**Background**

Builders of 1/32 plastic jet kits complain that the kit's ejection seat is plain: a thick block with moulded belts. We want a static, unpainted scale model of a 1960s jet fighter's ejection seat, with its full harness and firing handles. It is sold built, for display, or as loose parts, to be painted and glued into a cockpit.

**Goals**

- The seat reads as the real one at 1/32. Any strap or firing handle that stands or hangs clear is no thicker than 0.2 mm.
- It stands by itself on a desk, also when tilted by 10° in any direction, and can be held for painting.
- For a cockpit, the buyer makes it ready with ordinary hobby tools.
- A paint brush pressing with 0.05 N on any free harness end or firing handle leaves no bend.

**Constraints**

- Cockpit: flat floor; seat back leaning 18° from vertical; no more than 20 mm between consoles.
- Height above the floor 41 to 46 mm; depth front to back at most 26 mm.
- Mass as sold at most 12 g.
- Indoor use, acrylic and enamel paints, users of 14 and over.
- Volume: 400 a year, in batches of some tens.
- Cost: at most €9 a seat for material and work, and at most €500 for tooling in the first year.
- Shop and suppliers: we have a small mill and lathe, filament and resin printers, a fine laser for thin sheet, hand benders, a spray booth and assembly benches. Outside firms offer injection moulding, silicone and metal casting, photo-etching, turned parts, decals and packaging.

# The design

Directions: x runs across the seat, the front is toward −y, and "near" is the −x side. The back has its own frame, with y up the rails and z forward.

**1. What the brief really loads**

Nothing on this seat moves, so levers, hoses, catapult and rails are surface detail. Three cases are left:
- a brush of 0.05 N on the longest free brass
- a leaning seat that must not fall over
- a saw cut that must not damage the seat

**2. Lean against depth: a conflict in the brief**

With feet that end just below the bucket, the seat measures about 45 by 22 mm along its rails. Upright, it would meet both the height and the depth limit. At 18° it becomes 39.5 mm high and 32 mm deep. Shrinking it to 26 mm deep would spoil the scale, and a longer back would gain height but push the rail tops further rearward. I keep the lean and the scale, since a buyer sees both at once, and report the missed depth.

The height can be gained at the bottom. Feet, pan, rails and tube reach 2 mm lower, which gives 39.5 + 2 = 41.5 mm. Rails and tube come forward as they go down, so this adds no depth.

**3. A body in one piece, with thin metal on it**

- *Everything in resin.* Our printer needs about 0.6 mm for a free wall. That is three times the strap limit.
- *A body built from plates.* The cushion, wrinkled pack and hoses are rounded forms, so this means many small joints.
- *Chosen:* one resin body carries all the rounded forms, and 29 brass pieces carry the harness, plates and firing handles.

Belts that lie flat on the cushion along their whole length stay in the resin as 0.4 mm relief: the centre strap and two leg loops.

**4. Body process**

An injection mould would swallow the tooling budget many times over. Silicone casting, at an estimated 25 casts a mould, needs 16 moulds a year. Resin printing needs none, so it wins. Its price is visible layer steps, and support marks under the side relief. The free bucket walls are 0.7 mm thick.

**5. A block that is stand, grip and print base**

The rail tops end about 12.5 mm behind the block's rear edge, so weight low down matters. The block is 17 x 16 x 6 mm and solid: 1.6 cm³ x 1.1 g/cm³ gives about 1.8 g before its taper and corner facets. It prints flat on the platform.

At 6 mm the block makes room for the longer feet without lifting the seat. From the volumes I estimate the centre of mass at about 20 mm above the desk and 3.4 mm behind the block's middle. The seat then tips backward, its weakest direction, at atan((8 - 3.4) / 20) = 13°.

Feet, pan, rails and tube all end in one plane, 8.5 mm above the platform. That sole guides the saw and later rests on the cockpit floor. Five webs, 0.6 mm thick, join it to the block through 23 teeth, each 1 mm long: 23 x 0.6 x 1 = 14 mm² to cut. They also support the sole in printing. From the block's raised step at 6.3 mm to the sole there are 2.2 mm for the blade.

**6. Foil thickness, settled by the upper handle**

The handle's two loops are cantilevers with bars 0.4 mm wide. The front of a loop lies 6.4 mm ahead of the cross bar. If one arm takes the whole brush load:
- 0.15 mm foil: 0.05 x 6.4 / (0.4 x 0.15² / 6) = 213 MPa
- 0.10 mm foil: 480 MPa

Half-hard C260 brass yields at about 350 MPa, so 0.10 mm fails. At 0.20 mm there is no slack to the limit, and the stacked straps look heavy. All brass is 0.15 mm.

**7. One fret, cut by laser**

One thickness lets all the brass of a seat come from one foil, in one laser program, held on tabs until needed. Photo-etching gives finer stitching but adds a phototool and an outside order for each change. The cost aim decides for the laser. Through slots are 0.3 mm wide and the bars beside them at least 0.25 mm. Stitching is engraved 0.3 mm wide and 0.04 mm deep, which is coarse at this scale.

**8. Straps that lie down on the seat**

- Shoulder and lap straps are 1.8 mm wide; risers and pack straps are 1 mm.
- The shoulder straps rise 2.4 mm over 11 mm from waist to pack, about 12°. The back pad rises under them as far as 14.4 mm up the back. It sits one foil lower there, so that the inner straps fit between.
- The pack's front is cut flat at 3.4 mm to give the shoulder straps a glue face.
- Ordinary bends have a 1 mm inside radius. The pack straps follow the headrest roll at 2.1 mm, and the lap lugs fold at 0.5 mm.

Straps are annealed in a flame after parting, then bent to the seat's own faces. Handles and plates are only warmed for their tint, so the loops stay half hard.

**9. Buckles: in one, or laid on**

Threading straps through 0.3 mm slots is slow work. Six buckles and side loops are therefore cut in one with the shoulder and lap straps. The other buckles, lugs and adjusters are glued on top, which gives the layered look.

**10. Bought in**

Grey printing resin, half-hard C260 foil and cyanoacrylate glue.

**Making**

1. Print the body with the block down; wash, cure, clean off the support marks and degrease the glue faces.
2. Cut and engrave the fret.
3. Part the pieces as needed; anneal and bend the straps, fold the lap lugs and bend the upper handle.

**Fitting the harness**

For a cockpit, saw off the block and sand the sole before any brass goes on.

1. On the bench, glue ring, buckles, adjusters, lugs and risers to their straps.
2. Glue the inner straps to the back pad and the harness lock.
3. Glue the two pack straps over the headrest roll.
4. Glue the lap belts, then the short belts, to the cushion.
5. Glue the shoulder belts to pad, inner straps and pack.
6. Add the side plates and the lower handle.
7. Fit the upper handle last, because it is the easiest to knock off.

**Check against the brief**

| Target | Verdict |
|---|---|
| Width at most 20 mm | Met: 17.4 mm over hose and lever |
| Height 41 to 46 mm | Met: 41.5 mm, of which sanding the sole and print tolerance together may take 0.5 mm |
| Depth at most 26 mm | Missed: 32 mm |
| Back leans 18° | Met: back and rails are drawn 18° from vertical, on a level sole |
| Sits on a flat floor | Met: feet, pan, rails and tube end in one plane |
| Reads as the real seat at 1/32 | To be tested on a painted sample |
| Can be held for painting | To be tested with the block as the grip; a cockpit seat, sawn off it, still needs a hole for a holding pin |
| Free straps and handles at most 0.2 mm thick | Met: 0.15 mm each; a fitting glued on top adds its own 0.15 mm |
| 0.05 N on free brass | Met by calculation: 213 MPa in the upper handle's half-hard loop, which yields at about 350. The annealed shoulder strap, loaded at its lug's tip, sees 0.05 x 5.3 / (1.8 x 0.15² / 6) = 39 MPa, against a yield of about 100 |
| Stands when tilted by 10° | To be tested; estimated to tip at 13° |
| Mass at most 12 g | Met: about 9 g |
| Made ready with hobby tools | To be tested; one razor-saw cut through 14 mm² |
| €9 a seat, €500 tooling | Not costed; served by printing, the single fret and the buckles cut in one. Gluing 29 brass pieces by hand puts the €9 in doubt, so material and timed work must be added up before release |
| 400 a year, in batches of some tens | Not shown; printer and bench hours per batch are to be worked out from the same timing |
| Acrylic and enamel paints | To be tested on primed resin and brass |
| Users of 14 and over | Not shown; small parts and thin foil edges need an age mark and a warning on the package |

**Trade-offs and open points**

- The depth stays open: at 32 mm the seat doesn't fit a 26 mm cockpit. Even if the buyer agrees to it, the seat must be tried in each host kit.
- Stitching is coarser than etching would give, and layer steps show.
- The grip stays open too: a block 6 mm high leaves the fingers little to hold, and a cockpit seat loses it before the brass goes on. The block may have to grow taller, and the sole needs a hole for a holding pin, which isn't in the model yet.
- The shoulder straps are unsupported just below the pack, so the seat must be lifted by its bucket.

**Next**

The model that follows is still 6 mm too deep. Besides the open tests, the grip and the package warning, two points hold up its release: cost the seat and time a batch, and ask the buyer whether 32 mm of depth is acceptable, or whether lean or scale should give way.

design.py (build123d, millimetres) builds the pieces and their assembly, and ends with product, the parts list, where each made piece names the folder of its shop programs. Its other words: bodies: what moves as one, the first standing still; joins: how the copies of a body hold; order: each copy with the way it comes from, and how far; seat: steadied by a rider; yearly: how many are made in a year; spec: the ratings, loads, sizes and flows of such a product.

FILE: design.py
"""Ejection seat at 1/32: a resin body on its pour block, with a harness of brass foil."""
from math import atan2, cos, degrees, radians, sin, tan

from build123d import *


# Pour block
BLOCK_W, BLOCK_D, BLOCK_H, BLOCK_DRAFT = 17, 16, 6, 2
CORNER, CORNER_FOOT = 1.7, 2  # the corner facets: width at the top, height where they start
STEP_W, STEP_D, STEP_H, STEP_Y = 13, 11, 0.3, 0.5
SOLE = 8.5  # feet, pan, rails and tube end in this plane: it guides the saw, then stands on the cockpit floor

# Bucket; side profiles are (y, z)
BUCKET_W, WALL, FLOOR = 15.2, 0.7, 11
OUTER = BUCKET_W / 2
INNER = OUTER - WALL
WALL_PROFILE = [(4.4, FLOOR), (10.6, 29.6), (8.6, 30.3), (2.8, 19), (-3.2, 20.3), (-3.9, 21.7), (-7.8, 22.4),
                (-8.6, 20.8), (-11.2, 20.6), (-11.5, 18.7), (-9, 12), (-7, FLOOR)]
PAN_PROFILE = [(3.3, SOLE), (10.3, 29.4), (9.4, 29.7), (5.4, 18.4), (-10.2, 17), (-10.2, 15.8), (-6.7, SOLE)]
SIDE_PANEL = [(-3.9, 19.2), (-8.4, 20.4), (-8.7, 18), (-6.6, 15), (-4.3, 14.4)]
LINK_D = 0.7
LINKS = [((9.5, 29.6), (3.4, 18)), ((2.5, 17.4), (-2.1, 13.9)), ((3.6, 16.2), (-0.4, 12.6)), ((-2.7, 18), (-3.3, 13)),
         ((-4.4, 13.3), (-7, 14), (-9.5, 17.2)), ((-5.4, 11.8), (-8.6, 12.7))]
PIVOTS = [(-4.1, 12.1, 2), (1, 12.7, 1.3), (-0.9, 11.8, 1.1), (4.3, 12.9, 0.9), (-10, 19, 2.1)]  # y, z, diameter
GRIP, GRIP_D, GRIP_RIBS = ((-7.8, -5.2, 20.7), (-7.8, -8.8, 20.2)), 1.3, 3  # harness release on the near wall
HOSE, HOSE_D = [(-3.2, 10.9, 28.8), (-6.8, 10.4, 29.9), (-7.8, 10.2, 28.8), (-7.9, 10, 27.2)], 0.8
BELLOWS, BELLOWS_D, BELLOWS_RIBS = ((-7.9, 10.1, 27.6), (-7.8, 9.8, 24.6)), 1.5, 4
HOSE_END = (-6.6, 7.6, 22.4)  # in the back of the bucket
LEVER, LEVER_D, LEVER_KNOB = ((7.7, -8.6, 17), (8, -9.6, 22.2)), 1.1, 1.3  # on the far wall
FOOT_X, FOOT_W = 4.6, 2.2
FOOT_PROFILE = [(-8.7, SOLE), (-8.7, 11.8), (-5, 11.8), (-5, SOLE)]

# Seat cushion, in a frame on its top face
TILT = 5
SEAT = Location((0, 0, 19.8), (-TILT, 0, 0))
CUSHION_W, CUSHION_EDGE = 14.2, 0.6
CUSHION_PROFILE = [(6.4, 0), (-11, 0), (-10.3, -5.8), (4.4, -5.8)]
NOTCH_W, NOTCH_Y, NOTCH_Z = 6.6, -8.8, -3
BRACKET_W, BRACKET_Y, BRACKET_H = 2, -9.5, 1.3
RELEASE_Y, RELEASE_D, RELEASE_H = -1.5, 2.4, 1.4
RELIEF = 0.4
CENTRE_STRAP_W, LEG_LOOP_W = 1.9, 0.9
LEG_LOOPS = [[(-4.1, 2.4), (-3.6, -2), (-3.6, -5)], [(0.7, -3), (1.9, -6.2), (3.2, -7.3)]]  # centre lines
CAST_EYE, CAST_EYE_D, CAST_EYE_H = (2.7, -6.6), 1.5, 0.5
LIP_Y, LIP_H = (-10.6, -10), 0.4  # the lower handle's stem stands between lip and bracket
FRONT_PORT, FRONT_PORT_D = (-1.7, -10.3, -4), 0.7
FRONT_STUD, FRONT_STUD_W = (-0.8, -10.3, -4.5), 0.7
FRONT_PANEL_W = 7.4
CUSHION_CREASES = [((-5.2, -9.4, 1), 10), ((4.9, -9.7, 1), -8), ((1.6, 0.9, 1), 25), ((-2.6, -8, 1), -12)]  # near which point, turn

# Back, in a frame that leans with it: x across, y up the rails, z forward
LEAN = 18
BACK = Location((0, 2.7, 20.3), (90 - LEAN, 0, 0))
FOIL = 0.15  # of the harness; cut by laser, not etched
PAD_FACE, LOCK_FACE, PACK_FACE = 1, -0.8, 3.4  # where the harness is glued
WAIST_Y, CREST_Y, PACK_Y = 9, 14.4, 20  # the shoulder straps rise from waist to pack, and the pad rises under them to its crest
RISE = (PACK_FACE - PAD_FACE) / (PACK_Y - WAIST_Y)
PAD_RISE = [(WAIST_Y + FOIL / RISE, PAD_FACE), (CREST_Y, PAD_FACE + RISE * (CREST_Y - WAIST_Y) - FOIL)]  # the inner straps lie between
HEADREST_W, HEADREST_FOOT, HEADREST_TOP, HEADREST_FACE, HEADREST_R = 7.6, 22.4, 27, 4.1, 2.1
PADS = [(11.8, (1.8, 15.6), (-3.7, -1), 0.8),  # back pack: width, (foot, top), (rear, face), edge radius
        (10.4, (14, 17.3), (-2.6, 0.5), 1.3),  # shoulder roll
        (8.2, (15, 24), (-3.1, -2), 0.4),  # floor of the recess
        (2.4, (18, 21.6), (-2.6, LOCK_FACE), 0.3)]  # harness lock
BACK_PAD_W = 8
BACK_PAD_PROFILE = [(-1.6, -3.4), (-1.6, -1.2), (1.5, PAD_FACE), *PAD_RISE, (15.6, -3.4)]
BOLSTER_D = 1.7
BOLSTERS = [[(5, 1.9, -0.8), (5.2, 5, -0.5), (5.5, 10, -0.9), (5.5, 15.9, -0.5)],
            [(4.3, 1.1, -0.4), (4.3, 5, 0), (4.5, 9, 0.3), (4.6, 15.2, 0.9)]]
ANCHOR = ((5.9, 1.2, -1.6), (3.5, -0.4, -1.5))  # of the lap straps
PACK_LEG = [(16, 3.2, 5.6, -2.8, 0, 0.9), (18.5, 3, 6.2, -2.8, 1.7, 1.2), (21, 3.1, 6.6, -2.7, 3.35, 1.3),
            (23.4, 3.2, 6.7, -2.5, 3.5, 1.3)]  # y, x from and to, z from and to, corner radius
PACK_CAP = [(y, -x, x, rear, face, r) for y, x, rear, face, r in
            [(22.8, 6.9, -2.7, 3.4, 1.6), (23.6, 7.1, -2.8, 3.6, 1.7), (25, 6.6, -2.6, 3.3, 1.7), (26.2, 5.3, -2.2, 2.6, 1.6), (26.8, 4, -1.7, 1.5, 1.2)]]
CREASE_L, CREASE_D, CREASE_DEPTH = 2.6, 0.6, 0.2
HEADREST_CREASES = [(-0.8, 27.7, 3, 3.4), (0.7, 27, -5, 3.4), (-0.7, 26.4, 6, 3.6), (0.6, 25.8, -3, 4),
                    (-0.5, 25.1, 3, 4), (0.5, 24.3, -4, 3.8)]  # x, y, turn, length
CAP_CREASES = [((7.3, 24.5, 1.6), 20), ((6.9, 25.4, 0.4), -25), ((7.2, 24.5, -1), 15), ((6, 26.1, 2), 35),
               ((5.8, 26.4, -0.7), -10), ((5.2, 25.4, 3.6), 20)]  # near which point, turn
LEG_SEAM = ((7, 19.4, -1.3), 90, 5)  # near which point, turn, length
RAIL_X, RAIL_W = 2.7, 0.8
RAIL_PROFILE = [(-12.2, -3.5), (-12.2, -8.8), (31.2, -8.8), (31.2, -7.2), (28, -6), (27, -2.5), (10, -2.5)]
TUBE_D, TUBE_Z, TUBE_FOOT, TUBE_TOP = 3, -7.1, -12.2, 30.6  # catapult tube, below its head
SHACKLE_X, SHACKLE_Z, SHACKLE_D = 0.6, (-8, -5.3), 1.1
COLLARS, BOSSES, BOSS_D = (-5, 2, 12, 22, 28), (6, 17), 2.6
RAIL_RODS = [((3.6, 30.4, -7.6), (3.7, 27, -6.6), 0.7), ((3.5, 19, -8.4), (3.5, 16.6, -8.4), 1.3), ((3.3, 15.1, -8.6), (4.1, 15.1, -8.6), 0.7)]
TIMER_X, TIMER_Y, TIMER_Z = 4.9, (22.4, 27.2), (-7.6, -4.2)
SPIGOT_AT, SPIGOT_STEPS = (25.9, -5.7), [(2, 5.7), (1.5, 6.3), (0.9, 6.8)]  # diameter, -x of its end

# Gates between block and sole: thin webs that end in teeth, under tube, rails and feet
GATE_WALL, GATE_TOOTH, GATE_PITCH = 0.6, 1, 3.3
GATES = [(0, -6.4, 5), (RAIL_X + RAIL_W / 2, -6.4, 5), (FOOT_X + FOOT_W / 2, -7.9, 4)]  # x, front y, teeth

# Head box
HEAD_W, HEAD_TOP, CHEEK = 7.4, 49.4, 0.7
HEAD_PROFILE = [(8, HEAD_TOP), (17, HEAD_TOP), (17.6, 47), (15.4, 41), (11.6, 41.6), (10.7, 46.5), (8, 48.7)]
DECK_Y = (8, 11.3)
CLOTH_Y, CLOTH_PEAK = (11.5, 16.6), (-0.4, 14.8, HEAD_TOP + 0.4)
CLOTH_FOLDS = [(-2.4, 12), (-2.5, 13.9), (0.4, 12.2), (-2, 16)]
TOP_RODS = [((0.9, 14.6, 49.6), (3.2, 13.5, 49.5), 0.9), ((3.3, 16.1, 49.3), (3.3, 14.4, 49.3), 1.2), ((1.1, 15.8, 49.3), (2.2, 16, 49.3), 0.9)]

# Brass foil. A drape is the side view (y, z) of what a strap lies on; a run is its centre line (x, y).
BEND_R, FOLD_R = 1, 0.5
ETCH_W, ETCH_DEPTH = 0.3, 0.04  # relief engraved by laser, not half etched
REACH = 15  # past the edge of any strap
STRAP_W, INNER_W, TAIL_W, NARROW_W = 1.8, 1.5, 1.2, 1
SLOT_W, BAR, SLOT_PLAY, EYE_D, LOOP_BAR = 0.3, 0.25, 0.1, 0.4, 0.4  # a slot is longer by its play than its strap is wide
SHOULDER_DRAPE = [(0.2, 2.6), (1.9, PAD_FACE), (WAIST_Y, PAD_FACE), (PACK_Y, PACK_FACE), (28, PACK_FACE)]
NEAR_SHOULDER_RUN = [(-3.6, -0.5), (-3.5, 1.8), (-2.2, 8.2), (-2.4, 13.8), (-4.7, 20.4), (-4.8, 23.9)]
FAR_SHOULDER_RUN = [(3.8, -0.5), (3, 2.7), (2.6, 9.4), (3.9, 16.6), (4.9, 24)]
RISER_DRAPE = [(y, z + FOIL) for y, z in SHOULDER_DRAPE[2:]]
NEAR_RISER_RUN = [(-1.9, 9.4), (-1.4, 13.6), (-2.2, 17.2), (-4.2, 21.7)]
FAR_RISER_RUN = [(2.5, 11), (2, 16), (4.2, 20.3), (5.6, 23.2), (6.2, 26.8)]
YOKE_DRAPE = [*PAD_RISE, (18.3, LOCK_FACE), (22, LOCK_FACE)]
YOKE_HALF = [(0, 21.3), (0.6, 21.3), (0.6, 19.6), (1.4, 18.9), (2.5, 14.4), (3.1, 10.6), (1.8, 10.3), (1, 14.4), (0, 18)]
RING_Y, RING_D, RING_HOLE = 19.3, 1.1, 0.5
PACK_RUN = [(2.4, 21), (2.4, 24.8), (3.6, 28)]
PACK_BUCKLE_X, PACK_BUCKLE_Z = 3.3, 2
PACK_DRAPE = [(HEADREST_FOOT - FOIL / 2, 0.4), (HEADREST_FOOT - FOIL / 2, HEADREST_FACE), (HEADREST_TOP + FOIL / 2, HEADREST_FACE), (HEADREST_TOP + FOIL / 2, 0.6)]
LAP_DRAPE = [(-8.6, 0.4), (-7.6, 0), (3.1, 0)]
SHORT_DRAPE = [(-5.6, 0.6), (-1.8, 0), (0.5, 0)]  # the tail rises over the lap strap
SHORT_HALF = [(0.4, 0), (0.8, -0.9), (TAIL_W / 2, -2.8), (TAIL_W / 2, -5.4)]
LUG_HALF = (STRAP_W + SLOT_PLAY) / 2 + BAR
SHOULDER_LUG = [(-LUG_HALF, 0.9), (-LUG_HALF, -0.9), (0.1, -1.5), (0.1, -3.3), (1, -3.3), (LUG_HALF, -0.9), (LUG_HALF, 0.9)]
SHOULDER_EYE = (0.55, -2.8)
LAP_LUG_BASE, LAP_LUG_TIP, LAP_LUG_FOLD, LAP_LUG_W = 2.2, 2.6, 75, 1.1
LAP_LUG_DRAPE = [(-LAP_LUG_TIP * cos(radians(LAP_LUG_FOLD)), LAP_LUG_TIP * sin(radians(LAP_LUG_FOLD))), (0, 0), (LAP_LUG_BASE, 0)]
ADJUSTER_W, ADJUSTER_L, STITCH_L, STITCH_PITCH = 2.1, 2, 0.45, 0.6
BUCKLE_W, BUCKLE_L = 2.6, 1
SIDE_LOOP_W, SIDE_LOOP_L, SIDE_LOOP_SLOT = 2.6, 1.1, 0.8
SIDE_PLATE_L, SIDE_PLATE_W, SIDE_PLATE_AT, SIDE_PLATE_SLOPE = 6.6, 1.2, (13.4, 47.8), 6
PLATE_W, BAR_W, BAR_D, DROOP = 6, 7.2, 0.9, 22
WEAVE_L, WEAVE_PITCH, WEAVE_TURN = 0.8, 0.6, 60  # texture of the plates, in two fields on each
TOP_FIELDS, TOP_WEAVES, SIDE_FIELDS, SIDE_WEAVES = 2, 9, 4, 3  # distance between the fields, and marks in one
DROP = HEAD_W / 2 * tan(radians(DROOP))
HANDLE_DRAPE = [(-HEAD_W, -DROP), (-HEAD_W / 2, 0), (HEAD_W / 2, 0), (HEAD_W, -DROP)]
LOOP = [(1.9, 7.2), (3.2, 7.7), (5, 6.8), (6.1, 4.3), (5.5, 1.5), (3.8, 0.7), (2.2, 2.4), (1.7, 5.2)]
PULL_W, PULL_H, PULL_STEM = 3.6, 1.6, 1

# Where the loose ends and fittings lie: x, y, turn
LAPS = [(-5.65, 0.7, 5), (5.75, 0, -2)]
SHORTS = [(-1.9, -2.2, -9), (2.5, -2.7, 34)]
SHOULDER_LUGS = [(-3.4, 0.65, 18), (3.6, 0.85, -5)]
LAP_LUGS = [(0.3, -4.2, 12), (0.3, -3.6, 0)]
ADJUSTERS = [(-2.65, 6, -9), (2.75, 7.6, 5)]
RISER_BUCKLES = [(-4.5, 21, 12), (4.4, 21, -20)]
CHEST_BUCKLE = (3.3, 9.8, 5)
NEAR_SLIDE, FAR_SLIDE = (-2.25, 8, -5), (3, 3.2, 5)
NEAR_SIDE_LOOP, FAR_SIDE_LOOP = (-3.6, 13.4, 172), (4.2, 14, -15)
LAP_BUCKLE_Y, SHORT_SLIDE_Y = 0.6, -3.85


def slab(profile, x0, x1, radius=0):
    """A side profile with rounded corners, from x0 to x1."""
    with BuildPart() as part:
        with BuildSketch(Plane.YZ.offset(x0)) as side:
            Polygon(*profile, align=None)
            if radius:
                fillet(side.vertices(), radius)
        extrude(amount=x1 - x0, dir=(1, 0, 0))
    return part.part


def pad(width, ys, zs, radius):
    with BuildPart() as part:
        with Locations((0, ys[0], zs[0])):
            Box(width, ys[1] - ys[0], zs[1] - zs[0], align=(Align.CENTER, Align.MIN, Align.MIN))
        fillet(part.edges(), radius)
    return part.part


def rod(start, end, d, ribs=0):
    """A rod with rounded ends, plain or ribbed."""
    way = Vector(end) - Vector(start)
    with BuildPart(Plane(Vector(start) + way / 2, z_dir=way)) as part:
        Cylinder(d / 2, way.length + d / 2)
        fillet(part.edges().filter_by(GeomType.CIRCLE), d / 3)
        for k in range(ribs):
            with Locations((0, 0, way.length * ((k + 0.5) / ribs - 0.5))):
                Torus(d / 2 - 0.15, 0.3)
    return part.part


def hose(points, d):
    with BuildPart() as part:
        with BuildLine():
            path = Spline(*points)
        with BuildSketch(Plane(path @ 0, z_dir=path % 0)):
            Circle(d / 2)
        sweep()
        fillet(part.faces().filter_by(GeomType.PLANE).edges(), d / 4)
    return part.part


def pillow(rows):
    with BuildPart() as part:
        for y, x0, x1, z0, z1, radius in rows:
            with BuildSketch(Plane.XZ.offset(-y)):
                with Locations(((x0 + x1) / 2, (z0 + z1) / 2)):
                    RectangleRounded(x1 - x0, z1 - z0, radius)
        loft()
    return part.part


def crease(cloth, near, turn, length=CREASE_L):
    """A spindle that presses a wrinkle into the cloth below a point."""
    spot = cloth.closest_points(near)[0]
    out = (Vector(near) - spot).normalized()
    with BuildPart() as part:
        with BuildSketch():
            with BuildLine():
                arc = ThreePointArc((-length / 2, 0), (0, CREASE_D / 2), (length / 2, 0))
                Line(arc @ 1, arc @ 0)
            make_face()
        revolve(axis=Axis.X)
    skin = Plane(spot, x_dir=Vector(0, 1, 0).cross(out), z_dir=out).offset(CREASE_D / 2 - CREASE_DEPTH)
    return skin.location * Rot(0, 0, turn) * Rot(90, 0, 0) * part.part


def webbing(run, width):
    """The outline of a strap along its centre line."""
    with BuildSketch() as sketch:
        with BuildLine():
            FilletPolyline(*run, radius=3 * width)
        trace(line_width=width)
    return sketch.sketch


def pour_block():
    with BuildPart() as part:
        with BuildSketch():
            Rectangle(BLOCK_W, BLOCK_D)
        extrude(amount=BLOCK_H, taper=BLOCK_DRAFT)
        for corner in part.vertices().group_by(Axis.Z)[-1]:
            top = Vector(corner)
            sx, sy = top.X / abs(top.X), top.Y / abs(top.Y)
            foot = Vector(sx * BLOCK_W / 2, sy * BLOCK_D / 2, CORNER_FOOT)
            out = (top - (sx * CORNER, 0, 0) - foot).cross(top - (0, sy * CORNER, 0) - foot) * sx * sy
            split(bisect_by=Plane(foot, z_dir=out), keep=Keep.BOTTOM)
        fillet(part.edges() - part.edges().group_by(Axis.Z)[0], 0.3)
        with Locations((0, STEP_Y, BLOCK_H)):
            Box(STEP_W, STEP_D, 2 * STEP_H)
        gap = SOLE - BLOCK_H
        for x, front, teeth in GATES:
            rear = front + (teeth - 1) * GATE_PITCH + GATE_TOOTH
            with BuildSketch(*[Plane.YZ.offset(side) for side in {-x, x}]):
                Polygon((front, SOLE), (front + gap, BLOCK_H), (rear - gap, BLOCK_H), (rear, SOLE), align=None)
                with Locations(((front + rear) / 2, SOLE)), GridLocations(GATE_PITCH, 0, teeth - 1, 1):
                    RegularPolygon((GATE_PITCH - GATE_TOOTH) / 2, 4, mode=Mode.SUBTRACT)
            extrude(amount=GATE_WALL / 2, both=True)
    return part.part


def bucket():
    with BuildPart() as part:
        add(slab(WALL_PROFILE, INNER, OUTER, 0.7))
        fillet(part.faces().filter_by(Axis.X).edges(), 0.2)
        add(slab(SIDE_PANEL, OUTER, OUTER + 0.25, 0.5))
        for link in LINKS:
            add(hose([(OUTER - 0.05, y, z) for y, z in link], LINK_D))
        for y, z, d in PIVOTS:
            with Locations(Plane((OUTER, y, z), z_dir=(1, 0, 0))):
                Cylinder(d / 2, 2 * RELIEF)
                with Locations((0, 0, RELIEF)):
                    Cylinder(d / 4, RELIEF, mode=Mode.SUBTRACT)
        add(slab(FOOT_PROFILE, FOOT_X, FOOT_X + FOOT_W, 0.3))
        mirror(about=Plane.YZ)  # relief of the far wall
        add(slab(PAN_PROFILE, -INNER - WALL / 2, INNER + WALL / 2, 0.3))
        add(rod(*GRIP, GRIP_D, GRIP_RIBS))
        add(hose(HOSE, HOSE_D))
        add(rod(*BELLOWS, BELLOWS_D, BELLOWS_RIBS))
        add(rod(BELLOWS[1], HOSE_END, HOSE_D))
        add(rod(*LEVER, LEVER_D))
        with Locations(Vector(LEVER[1]) + (0, 0, 0.4)):
            Sphere(LEVER_KNOB / 2)
    return part.part


def cushion():
    with BuildPart() as part:
        add(slab(CUSHION_PROFILE, -CUSHION_W / 2, CUSHION_W / 2, 1.4))
        fillet(part.faces().filter_by(Axis.X).edges(), CUSHION_EDGE)
        add([crease(part.part, near, turn) for near, turn in CUSHION_CREASES], mode=Mode.SUBTRACT)
        with BuildSketch():
            with Locations((0, RELEASE_Y)):
                Rectangle(CENTRE_STRAP_W, RELEASE_Y - BRACKET_Y, align=(Align.CENTER, Align.MAX))
            for run in LEG_LOOPS:
                add(webbing(run, LEG_LOOP_W))
        extrude(amount=RELIEF)
        with Locations(CAST_EYE):
            Cylinder(CAST_EYE_D / 2, 2 * CAST_EYE_H)
            with Locations((0, 0, CAST_EYE_H)):
                Cylinder(CAST_EYE_D / 5, 2 * RELIEF, mode=Mode.SUBTRACT)
        # Notch, with the bracket of the lower firing handle
        add(pad(NOTCH_W, (NOTCH_Y - 5, NOTCH_Y), (NOTCH_Z, 3), 0.8), mode=Mode.SUBTRACT)
        add(pad(FRONT_PANEL_W, (FRONT_PORT[1] - 2, FRONT_PORT[1]), (-8, 1), 0.2), mode=Mode.SUBTRACT)
        add(pad(BRACKET_W, (BRACKET_Y, NOTCH_Y + 1), (NOTCH_Z - 1, NOTCH_Z + BRACKET_H), 0.2))
        add(pad(BRACKET_W, LIP_Y, (NOTCH_Z - 1, NOTCH_Z + LIP_H), 0.2))
        with Locations(FRONT_PORT):
            Cylinder(FRONT_PORT_D / 2, 2 * RELIEF, rotation=(90, 0, 0), mode=Mode.SUBTRACT)
        with Locations(FRONT_STUD):
            Box(FRONT_STUD_W, RELIEF, FRONT_STUD_W)
        # Release box on the centre strap
        add(pad(RELEASE_D - 0.2, (RELEASE_Y - 3.4, RELEASE_Y), (-1, 2 * RELIEF), 0.3))
        with Locations((0, RELEASE_Y)):
            Cylinder(RELEASE_D / 2, 2 * RELEASE_H)
        fillet(part.edges().sort_by(Axis.Z)[-1], 0.2)
        with Locations((0, RELEASE_Y, RELEASE_H)), PolarLocations(RELEASE_D / 5, 4):
            Cylinder(0.2, 0.3, mode=Mode.SUBTRACT)
    return part.part

def parachute_pack():
    cap = pillow(PACK_CAP)
    with BuildPart() as roll:
        corners = [(HEADREST_FOOT, -2.4), (HEADREST_TOP, -2.4), (HEADREST_TOP, HEADREST_FACE), (HEADREST_FOOT, HEADREST_FACE)]
        add(slab(corners, -HEADREST_W / 2, HEADREST_W / 2, HEADREST_R))
        fillet(roll.faces().filter_by(Axis.X).edges(), 0.6)
        add([crease(roll.part, (x, y, HEADREST_FACE + 0.1), turn, length) for x, y, turn, length in HEADREST_CREASES], mode=Mode.SUBTRACT)
    with BuildPart() as part:
        add(cap)
        leg = pillow(PACK_LEG)
        wrinkles = [crease(cap, near, turn) for near, turn in CAP_CREASES] + [crease(leg, *LEG_SEAM)]
        add([leg, leg.mirror(Plane.YZ)])
        add(wrinkles + [w.mirror(Plane.YZ) for w in wrinkles], mode=Mode.SUBTRACT)
        split(bisect_by=Plane.XY.offset(PACK_FACE), keep=Keep.BOTTOM)  # flats for the shoulder straps
        add(roll.part)
    return part.part

def back_pad():
    with BuildPart() as part:
        add(slab(BACK_PAD_PROFILE, -BACK_PAD_W / 2, BACK_PAD_W / 2, 1.2))
        fillet(part.faces().filter_by(Axis.X).edges(), 0.5)
        for sizes in PADS:
            add(pad(*sizes))
        band = Pos(BOLSTERS[1][2]) * Solid.make_torus(BOLSTER_D / 2 - 0.25, 0.38, Plane.XZ)
        for side in (*[hose(points, BOLSTER_D) for points in BOLSTERS], rod(*ANCHOR, 1.2), band):
            add([side, side.mirror(Plane.YZ)])
    return part.part


def catapult():
    with BuildPart() as part:
        add(slab(RAIL_PROFILE, RAIL_X, RAIL_X + RAIL_W, 0.6))
        for sizes in RAIL_RODS:
            add(rod(*sizes))
        mirror(about=Plane.YZ)
        add(pad(2 * RAIL_X + RAIL_W, (TUBE_FOOT, TIMER_Y[1] - 1), (TUBE_Z + 0.4, -2.9), 0.2))  # web
        add(rod((0, TUBE_FOOT + 1, TUBE_Z), (0, TUBE_TOP - 1, TUBE_Z), TUBE_D))
        with Locations(*[(0, y, TUBE_Z) for y in COLLARS]):
            Cylinder(TUBE_D / 2 + 0.3, 0.8, rotation=(90, 0, 0))
        with Locations(*[(0, y, TUBE_Z - 1) for y in BOSSES]):
            Cylinder(BOSS_D / 2, 1.6)
        for x in (-SHACKLE_X, SHACKLE_X):
            add(rod(*[(x, TUBE_TOP, z) for z in SHACKLE_Z], SHACKLE_D))
        # Time-release box with its stepped cylinder
        add(pad(2 * TIMER_X, TIMER_Y, TIMER_Z, 0.6))
        for d, x in SPIGOT_STEPS:
            with BuildSketch(Plane.YZ), Locations(SPIGOT_AT):
                Circle(d / 2)
            extrude(amount=-x)
            fillet(part.edges().sort_by(Axis.X)[0], 0.2)
    return part.part


def head_box():
    with BuildPart() as part:
        add(slab(HEAD_PROFILE, -HEAD_W / 2, HEAD_W / 2, 0.3))
        fillet(part.faces().filter_by(Axis.X).edges(), 0.2)
        # Folded cloth between the cheeks
        with BuildSketch(Plane.XY.offset(HEAD_TOP)), Locations((0, DECK_Y[1])):
            Rectangle(HEAD_W - 2 * CHEEK, 10, align=(Align.CENTER, Align.MIN))
        extrude(amount=-RELIEF, mode=Mode.SUBTRACT)
        with BuildSketch(Plane.XY.offset(HEAD_TOP - RELIEF)), Locations((0, sum(CLOTH_Y) / 2)):
            RectangleRounded(HEAD_W - 2 * CHEEK - 0.4, CLOTH_Y[1] - CLOTH_Y[0], 0.6)
        with BuildSketch(Plane(CLOTH_PEAK)):
            RectangleRounded(2, 1.4, 0.5)
        loft()
        for x, y in CLOTH_FOLDS:
            hem = Vector(x, y, HEAD_TOP - RELIEF)
            add(rod(hem, hem + (Vector(CLOTH_PEAK) - hem) * 0.8, 0.6))
        for sizes in TOP_RODS:
            add(rod(*sizes))
    return part.part


def make_seat():
    with BuildPart() as part:
        add(BACK * catapult())
        split(bisect_by=Plane.XY.offset(SOLE))
        add(bucket())
        add(pour_block())
        add(SEAT * cushion())
        add(BACK * back_pad())
        add(BACK * parachute_pack())
        add(head_box())
    return part.part


def midline(drape, radius=BEND_R):
    """The side view of the middle of the foil."""
    with BuildLine() as line:
        FilletPolyline(*[(y, z + FOIL / 2) for y, z in drape], radius=radius + FOIL / 2)
    return line.wire()


def draped(outline, drape, radius=BEND_R):
    """Foil bent along a drape and trimmed to an outline."""
    with BuildPart() as part:
        with BuildSketch(Plane.YZ):
            trace(midline(drape, radius), line_width=FOIL)
        extrude(amount=REACH, both=True)
        with BuildSketch():
            add(outline)
        extrude(amount=REACH, both=True, mode=Mode.INTERSECT)
    return part.part


def lying_on(drape, x, y, turn=0):
    """The place of a fitting on a draped strap."""
    (y0, z0), (y1, z1) = next(leg for leg in zip(drape, drape[1:]) if leg[0][0] <= y < leg[1][0])
    z = z0 + (z1 - z0) * (y - y0) / (y1 - y0)
    return Location((x, y, z + FOIL / 2), (degrees(atan2(z1 - z0, y1 - y0)), 0, turn)) * Pos(0, 0, FOIL / 2)


def buckle(width, slots, strap=None, place=Pos(0, 0, FOIL)):
    """A frame for a strap of that width, with its slots in relief: loose, or in one with the strap."""
    with BuildPart() as part:
        if strap:
            add(strap)
        with BuildSketch(place):
            RectangleRounded(width + SLOT_PLAY + 2 * BAR, slots * (ETCH_W + BAR) + BAR, BAR)
        extrude(amount=-FOIL)
        with BuildSketch(place), GridLocations(0, ETCH_W + BAR, 1, slots):
            SlotOverall(width + SLOT_PLAY, ETCH_W)
        extrude(amount=-ETCH_DEPTH, mode=Mode.SUBTRACT)
    return part.part


def shoulder_strap(run, slide, side_loop):
    with BuildPart() as part:
        add(buckle(STRAP_W, 2, draped(webbing(run, STRAP_W), SHOULDER_DRAPE), lying_on(SHOULDER_DRAPE, *slide)))
        with BuildSketch(lying_on(SHOULDER_DRAPE, *side_loop)):
            RectangleRounded(SIDE_LOOP_W, SIDE_LOOP_L, BAR)
            with Locations((SIDE_LOOP_W / 2 - SLOT_W, 0)):
                SlotOverall(SIDE_LOOP_SLOT, SLOT_W, align=(Align.MAX, Align.CENTER), mode=Mode.SUBTRACT)
        extrude(amount=-FOIL)
    return part.part


def make_near_shoulder_strap():
    return shoulder_strap(NEAR_SHOULDER_RUN, NEAR_SLIDE, NEAR_SIDE_LOOP)


def make_far_shoulder_strap():
    return shoulder_strap(FAR_SHOULDER_RUN, FAR_SLIDE, FAR_SIDE_LOOP)


def make_near_riser():
    return draped(webbing(NEAR_RISER_RUN, NARROW_W), RISER_DRAPE)


def make_far_riser():
    return draped(webbing(FAR_RISER_RUN, NARROW_W), RISER_DRAPE)


def make_near_pack_strap():
    return make_far_pack_strap().mirror(Plane.YZ)


def make_far_pack_strap():
    return draped(webbing(PACK_RUN, NARROW_W), PACK_DRAPE, HEADREST_R)


def make_lap_strap():
    with BuildSketch() as outline:
        Rectangle(STRAP_W, 2 * REACH)
    return buckle(STRAP_W, 3, draped(outline.sketch, LAP_DRAPE), lying_on(LAP_DRAPE, 0, LAP_BUCKLE_Y))


def make_inner_straps():
    with BuildSketch() as outline:
        Polygon(*YOKE_HALF[::-1], align=None)
        mirror(about=Plane.YZ)
    return draped(outline.sketch, YOKE_DRAPE)


def make_ring():
    with BuildPart() as part:
        with BuildSketch():
            Circle(RING_D / 2)
            Circle(RING_HOLE / 2, mode=Mode.SUBTRACT)
        extrude(amount=FOIL)
    return part.part


def make_short_strap():
    with BuildSketch() as outline:
        Polygon(*SHORT_HALF[::-1], *[(-x, y) for x, y in SHORT_HALF], align=None)
        fillet(outline.vertices(), 0.3)
    return draped(outline.sketch, SHORT_DRAPE)


def make_lap_lug():
    with BuildSketch() as outline:
        Rectangle(LAP_LUG_W, 2 * REACH)
    with BuildPart() as part:
        add(draped(outline.sketch, LAP_LUG_DRAPE, FOLD_R))
        fillet(part.edges().filter_by(lambda e: e.length < 2 * FOIL).group_by(Axis.Z)[-1], 0.45)
        with Locations(Location((0, 0, FOIL / 2), (-LAP_LUG_FOLD, 0, 0)) * Pos(0, LAP_LUG_W / 2 - LAP_LUG_TIP)):
            Cylinder(EYE_D / 2, 2 * FOIL, mode=Mode.SUBTRACT)
    return part.part


def make_shoulder_lug():
    with BuildPart() as part:
        with BuildSketch() as outline:
            Polygon(*SHOULDER_LUG, align=None)
            fillet(outline.vertices(), 0.4)
            SlotOverall(STRAP_W + SLOT_PLAY, SLOT_W, mode=Mode.SUBTRACT)
            with Locations(SHOULDER_EYE):
                Circle(EYE_D / 2, mode=Mode.SUBTRACT)
        extrude(amount=FOIL)
    return part.part


def make_adjuster():
    with BuildPart() as part:
        with BuildSketch():
            RectangleRounded(ADJUSTER_W, ADJUSTER_L, 0.3)
        extrude(amount=FOIL)
        with BuildSketch(Plane.XY.offset(FOIL)), GridLocations(ADJUSTER_W - 2 * BAR - ETCH_W, STITCH_PITCH, 2, 3):
            SlotOverall(STITCH_L, ETCH_W, rotation=90)
        extrude(amount=-ETCH_DEPTH, mode=Mode.SUBTRACT)
    return part.part


def make_cross_buckle():
    with BuildPart() as part:
        with BuildSketch():
            RectangleRounded(BUCKLE_W, BUCKLE_L, BAR)
            SlotOverall(STRAP_W + SLOT_PLAY, SLOT_W, mode=Mode.SUBTRACT)
        extrude(amount=FOIL)
    return part.part


def make_slide_buckle():
    return buckle(TAIL_W, 2)


def make_side_plate():
    with BuildPart() as part:
        with BuildSketch():
            RectangleRounded(SIDE_PLATE_L, SIDE_PLATE_W, 0.3)
            with GridLocations(STITCH_PITCH, 0, 2, 1):
                SlotOverall(SIDE_PLATE_W - 2 * BAR, SLOT_W, rotation=90, mode=Mode.SUBTRACT)
        extrude(amount=FOIL)
        with BuildSketch(Plane.XY.offset(FOIL)), GridLocations(SIDE_FIELDS, 0, 2, 1), GridLocations(WEAVE_PITCH, 0, SIDE_WEAVES, 1):
            SlotOverall(WEAVE_L, ETCH_W, rotation=WEAVE_TURN)
        extrude(amount=-ETCH_DEPTH, mode=Mode.SUBTRACT)
    return part.part


def make_upper_handle():
    """Top plate, cross bar and two loops, which droop outward. Its y runs across the seat."""
    with BuildSketch() as outline:
        with BuildLine():
            Spline(*LOOP, periodic=True)
        loop = make_face()
        offset(loop, -LOOP_BAR, mode=Mode.SUBTRACT)
        mirror(about=Plane.YZ)
        with Locations((0, DECK_Y[0])):
            Rectangle(PLATE_W, DECK_Y[1] - DECK_Y[0], align=(Align.CENTER, Align.MIN))
            Rectangle(BAR_W, BAR_D, align=(Align.CENTER, Align.MAX))
    with BuildPart() as part:
        add(draped(Rot(0, 0, 90) * outline.sketch, HANDLE_DRAPE))
        with BuildSketch(Location((-sum(DECK_Y) / 2, 0, FOIL), 90)), GridLocations(WEAVE_PITCH, TOP_FIELDS, TOP_WEAVES, 2):
            SlotOverall(WEAVE_L, ETCH_W, rotation=WEAVE_TURN)
        extrude(amount=-ETCH_DEPTH, mode=Mode.SUBTRACT)
    return part.part


def make_lower_handle():
    with BuildPart() as part:
        with BuildSketch():
            Rectangle(INNER_W, PULL_STEM + LOOP_BAR / 2, align=(Align.CENTER, Align.MIN))
            with Locations((0, PULL_STEM + PULL_H / 2)):
                SlotOverall(PULL_W, PULL_H)
                SlotOverall(PULL_W - 2 * SLOT_W, PULL_H - 2 * SLOT_W, mode=Mode.SUBTRACT)
        extrude(amount=FOIL)
    return part.part


if __name__ == "__main__":
    lap_strap, short_strap, shoulder_lug, lap_lug = make_lap_strap(), make_short_strap(), make_shoulder_lug(), make_lap_lug()
    adjuster, cross_buckle, slide_buckle, side_plate = make_adjuster(), make_cross_buckle(), make_slide_buckle(), make_side_plate()
    laps = [SEAT * Location((x, y, 0), turn) for x, y, turn in LAPS]
    shorts = [SEAT * Location((x, y, 0), turn) for x, y, turn in SHORTS]
    assembly = Compound(children=[
        Location() * make_seat(),  # Seat-1
        BACK * make_inner_straps(),  # Inner straps-1
        BACK * lying_on(YOKE_DRAPE, 0, RING_Y) * make_ring(),  # Ring-1
        BACK * make_near_pack_strap(),  # Near pack strap-1
        BACK * make_far_pack_strap(),  # Far pack strap-1
        BACK * make_near_shoulder_strap(),  # Near shoulder strap-1
        BACK * make_far_shoulder_strap(),  # Far shoulder strap-1
        BACK * make_near_riser(),  # Near riser-1
        BACK * make_far_riser(),  # Far riser-1
        *[place * lap_strap for place in laps],  # Lap strap
        *[place * short_strap for place in shorts],  # Short strap
        *[BACK * lying_on(SHOULDER_DRAPE, *at) * shoulder_lug for at in SHOULDER_LUGS],  # Shoulder lug
        *[place * lying_on(LAP_DRAPE, *at) * lap_lug for place, at in zip(laps, LAP_LUGS)],  # Lap lug
        *[BACK * lying_on(SHOULDER_DRAPE, *at) * adjuster for at in ADJUSTERS],  # Adjuster
        *[BACK * lying_on(RISER_DRAPE, *at) * cross_buckle for at in RISER_BUCKLES],  # Cross buckle
        BACK * lying_on(SHOULDER_DRAPE, *CHEST_BUCKLE) * cross_buckle,  # Cross buckle-3
        *[place * lying_on(SHORT_DRAPE, 0, SHORT_SLIDE_Y) * slide_buckle for place in shorts],  # Slide buckle
        *[BACK * Location((s * PACK_BUCKLE_X, HEADREST_TOP + FOIL, PACK_BUCKLE_Z), (-90, 0, 0)) * slide_buckle for s in (-1, 1)],  # Slide buckle
        *[Location((s * HEAD_W / 2, *SIDE_PLATE_AT), (90 + SIDE_PLATE_SLOPE, s * 90, 0)) * side_plate for s in (-1, 1)],  # Side plate
        Location((0, 0, HEAD_TOP), -90) * make_upper_handle(),  # Upper handle-1
        SEAT * Location((0, BRACKET_Y, NOTCH_Z), (90, 0, 0)) * make_lower_handle(),  # Lower handle-1
    ])

# All the brass comes from one half-hard fret. A flame anneals the straps and browns most of them; handles and plates are only warmed until they tint.
TINTED = ["Inner straps", "Near pack strap", "Far pack strap", "Near shoulder strap", "Far shoulder strap", "Near riser",
          "Lap strap", "Short strap", "Side plate", "Upper handle", "Lower handle"]
BRIGHT = ["Far riser", "Ring", "Shoulder lug", "Lap lug", "Adjuster", "Cross buckle", "Slide buckle"]
FRONT, ABOVE, OVER_LAP = (0, -cos(radians(LEAN)), sin(radians(LEAN))), (0, 0, 1), (0, -0.8, 0.6)
# Loose buckles and lugs are glued on their straps, not threaded on
BELTS = {  # built on the bench, then glued to the seat in this order: strap, where it comes from, and {fitting: what it is glued on}
    "yoke": ("Inner straps-1", FRONT, {"Ring-1": "Inner straps-1"}),
    "near pack belt": ("Near pack strap-1", FRONT, {"Slide buckle-3": "Near pack strap-1"}),
    "far pack belt": ("Far pack strap-1", FRONT, {"Slide buckle-4": "Far pack strap-1"}),
    **{f"lap belt {n}": (f"Lap strap-{n}", OVER_LAP, {f"Lap lug-{n}": f"Lap strap-{n}"}) for n in (1, 2)},
    **{f"short belt {n}": (f"Short strap-{n}", ABOVE, {f"Slide buckle-{n}": f"Short strap-{n}"}) for n in (1, 2)},
    "near shoulder belt": ("Near shoulder strap-1", FRONT, {
        **dict.fromkeys(["Shoulder lug-1", "Adjuster-1", "Near riser-1"], "Near shoulder strap-1"), "Cross buckle-1": "Near riser-1"}),
    "far shoulder belt": ("Far shoulder strap-1", FRONT, {
        **dict.fromkeys(["Shoulder lug-2", "Adjuster-2", "Cross buckle-3", "Far riser-1"], "Far shoulder strap-1"), "Cross buckle-2": "Far riser-1"})}
PLATES = {"Side plate-1": (-1, 0, 0), "Side plate-2": (1, 0, 0), "Lower handle-1": OVER_LAP, "Upper handle-1": ABOVE}
GLUED, ORDER = dict.fromkeys(PLATES, "Seat-1"), [{"put": ["Seat-1"]}]
for belt, (strap, way, fittings) in BELTS.items():
    GLUED |= {strap: "Seat-1", **fittings}
    ORDER += [{"group": belt, "steps": [{"put": [strap]}, *[{"put": [copy], "from": OVER_LAP, "travel": 30} for copy in fittings]]},
              {"put": [f"@{belt}"], "from": way, "travel": 30}]

product = {
    "name": "Ejection seat scale model",
    "yearly": 400,
    "pieces": {"Seat": {"folder": "seat", "material": "resin", "finish": "#8a9796 plastic"},
               **{name: {"folder": name.lower().replace(" ", "_"), "material": "brass C260", "finish": "bronze" if name in TINTED else "brass"}
                  for name in TINTED + BRIGHT}},
    "bodies": {"seat": ["Seat-1"]},  # nothing moves: levers, handles and catapult are scale detail
    "joins": [*[[copy, on, "glue"] for copy, on in GLUED.items()],
              *[[f"{side} shoulder strap-1", "Inner straps-1", "glue"] for side in ("Near", "Far")]],
    "order": ORDER + [{"put": [copy], "from": way, "travel": 30} for copy, way in PLATES.items()],
    "spec": {"size": [17.4, 32, 50], "grams": 9},
}
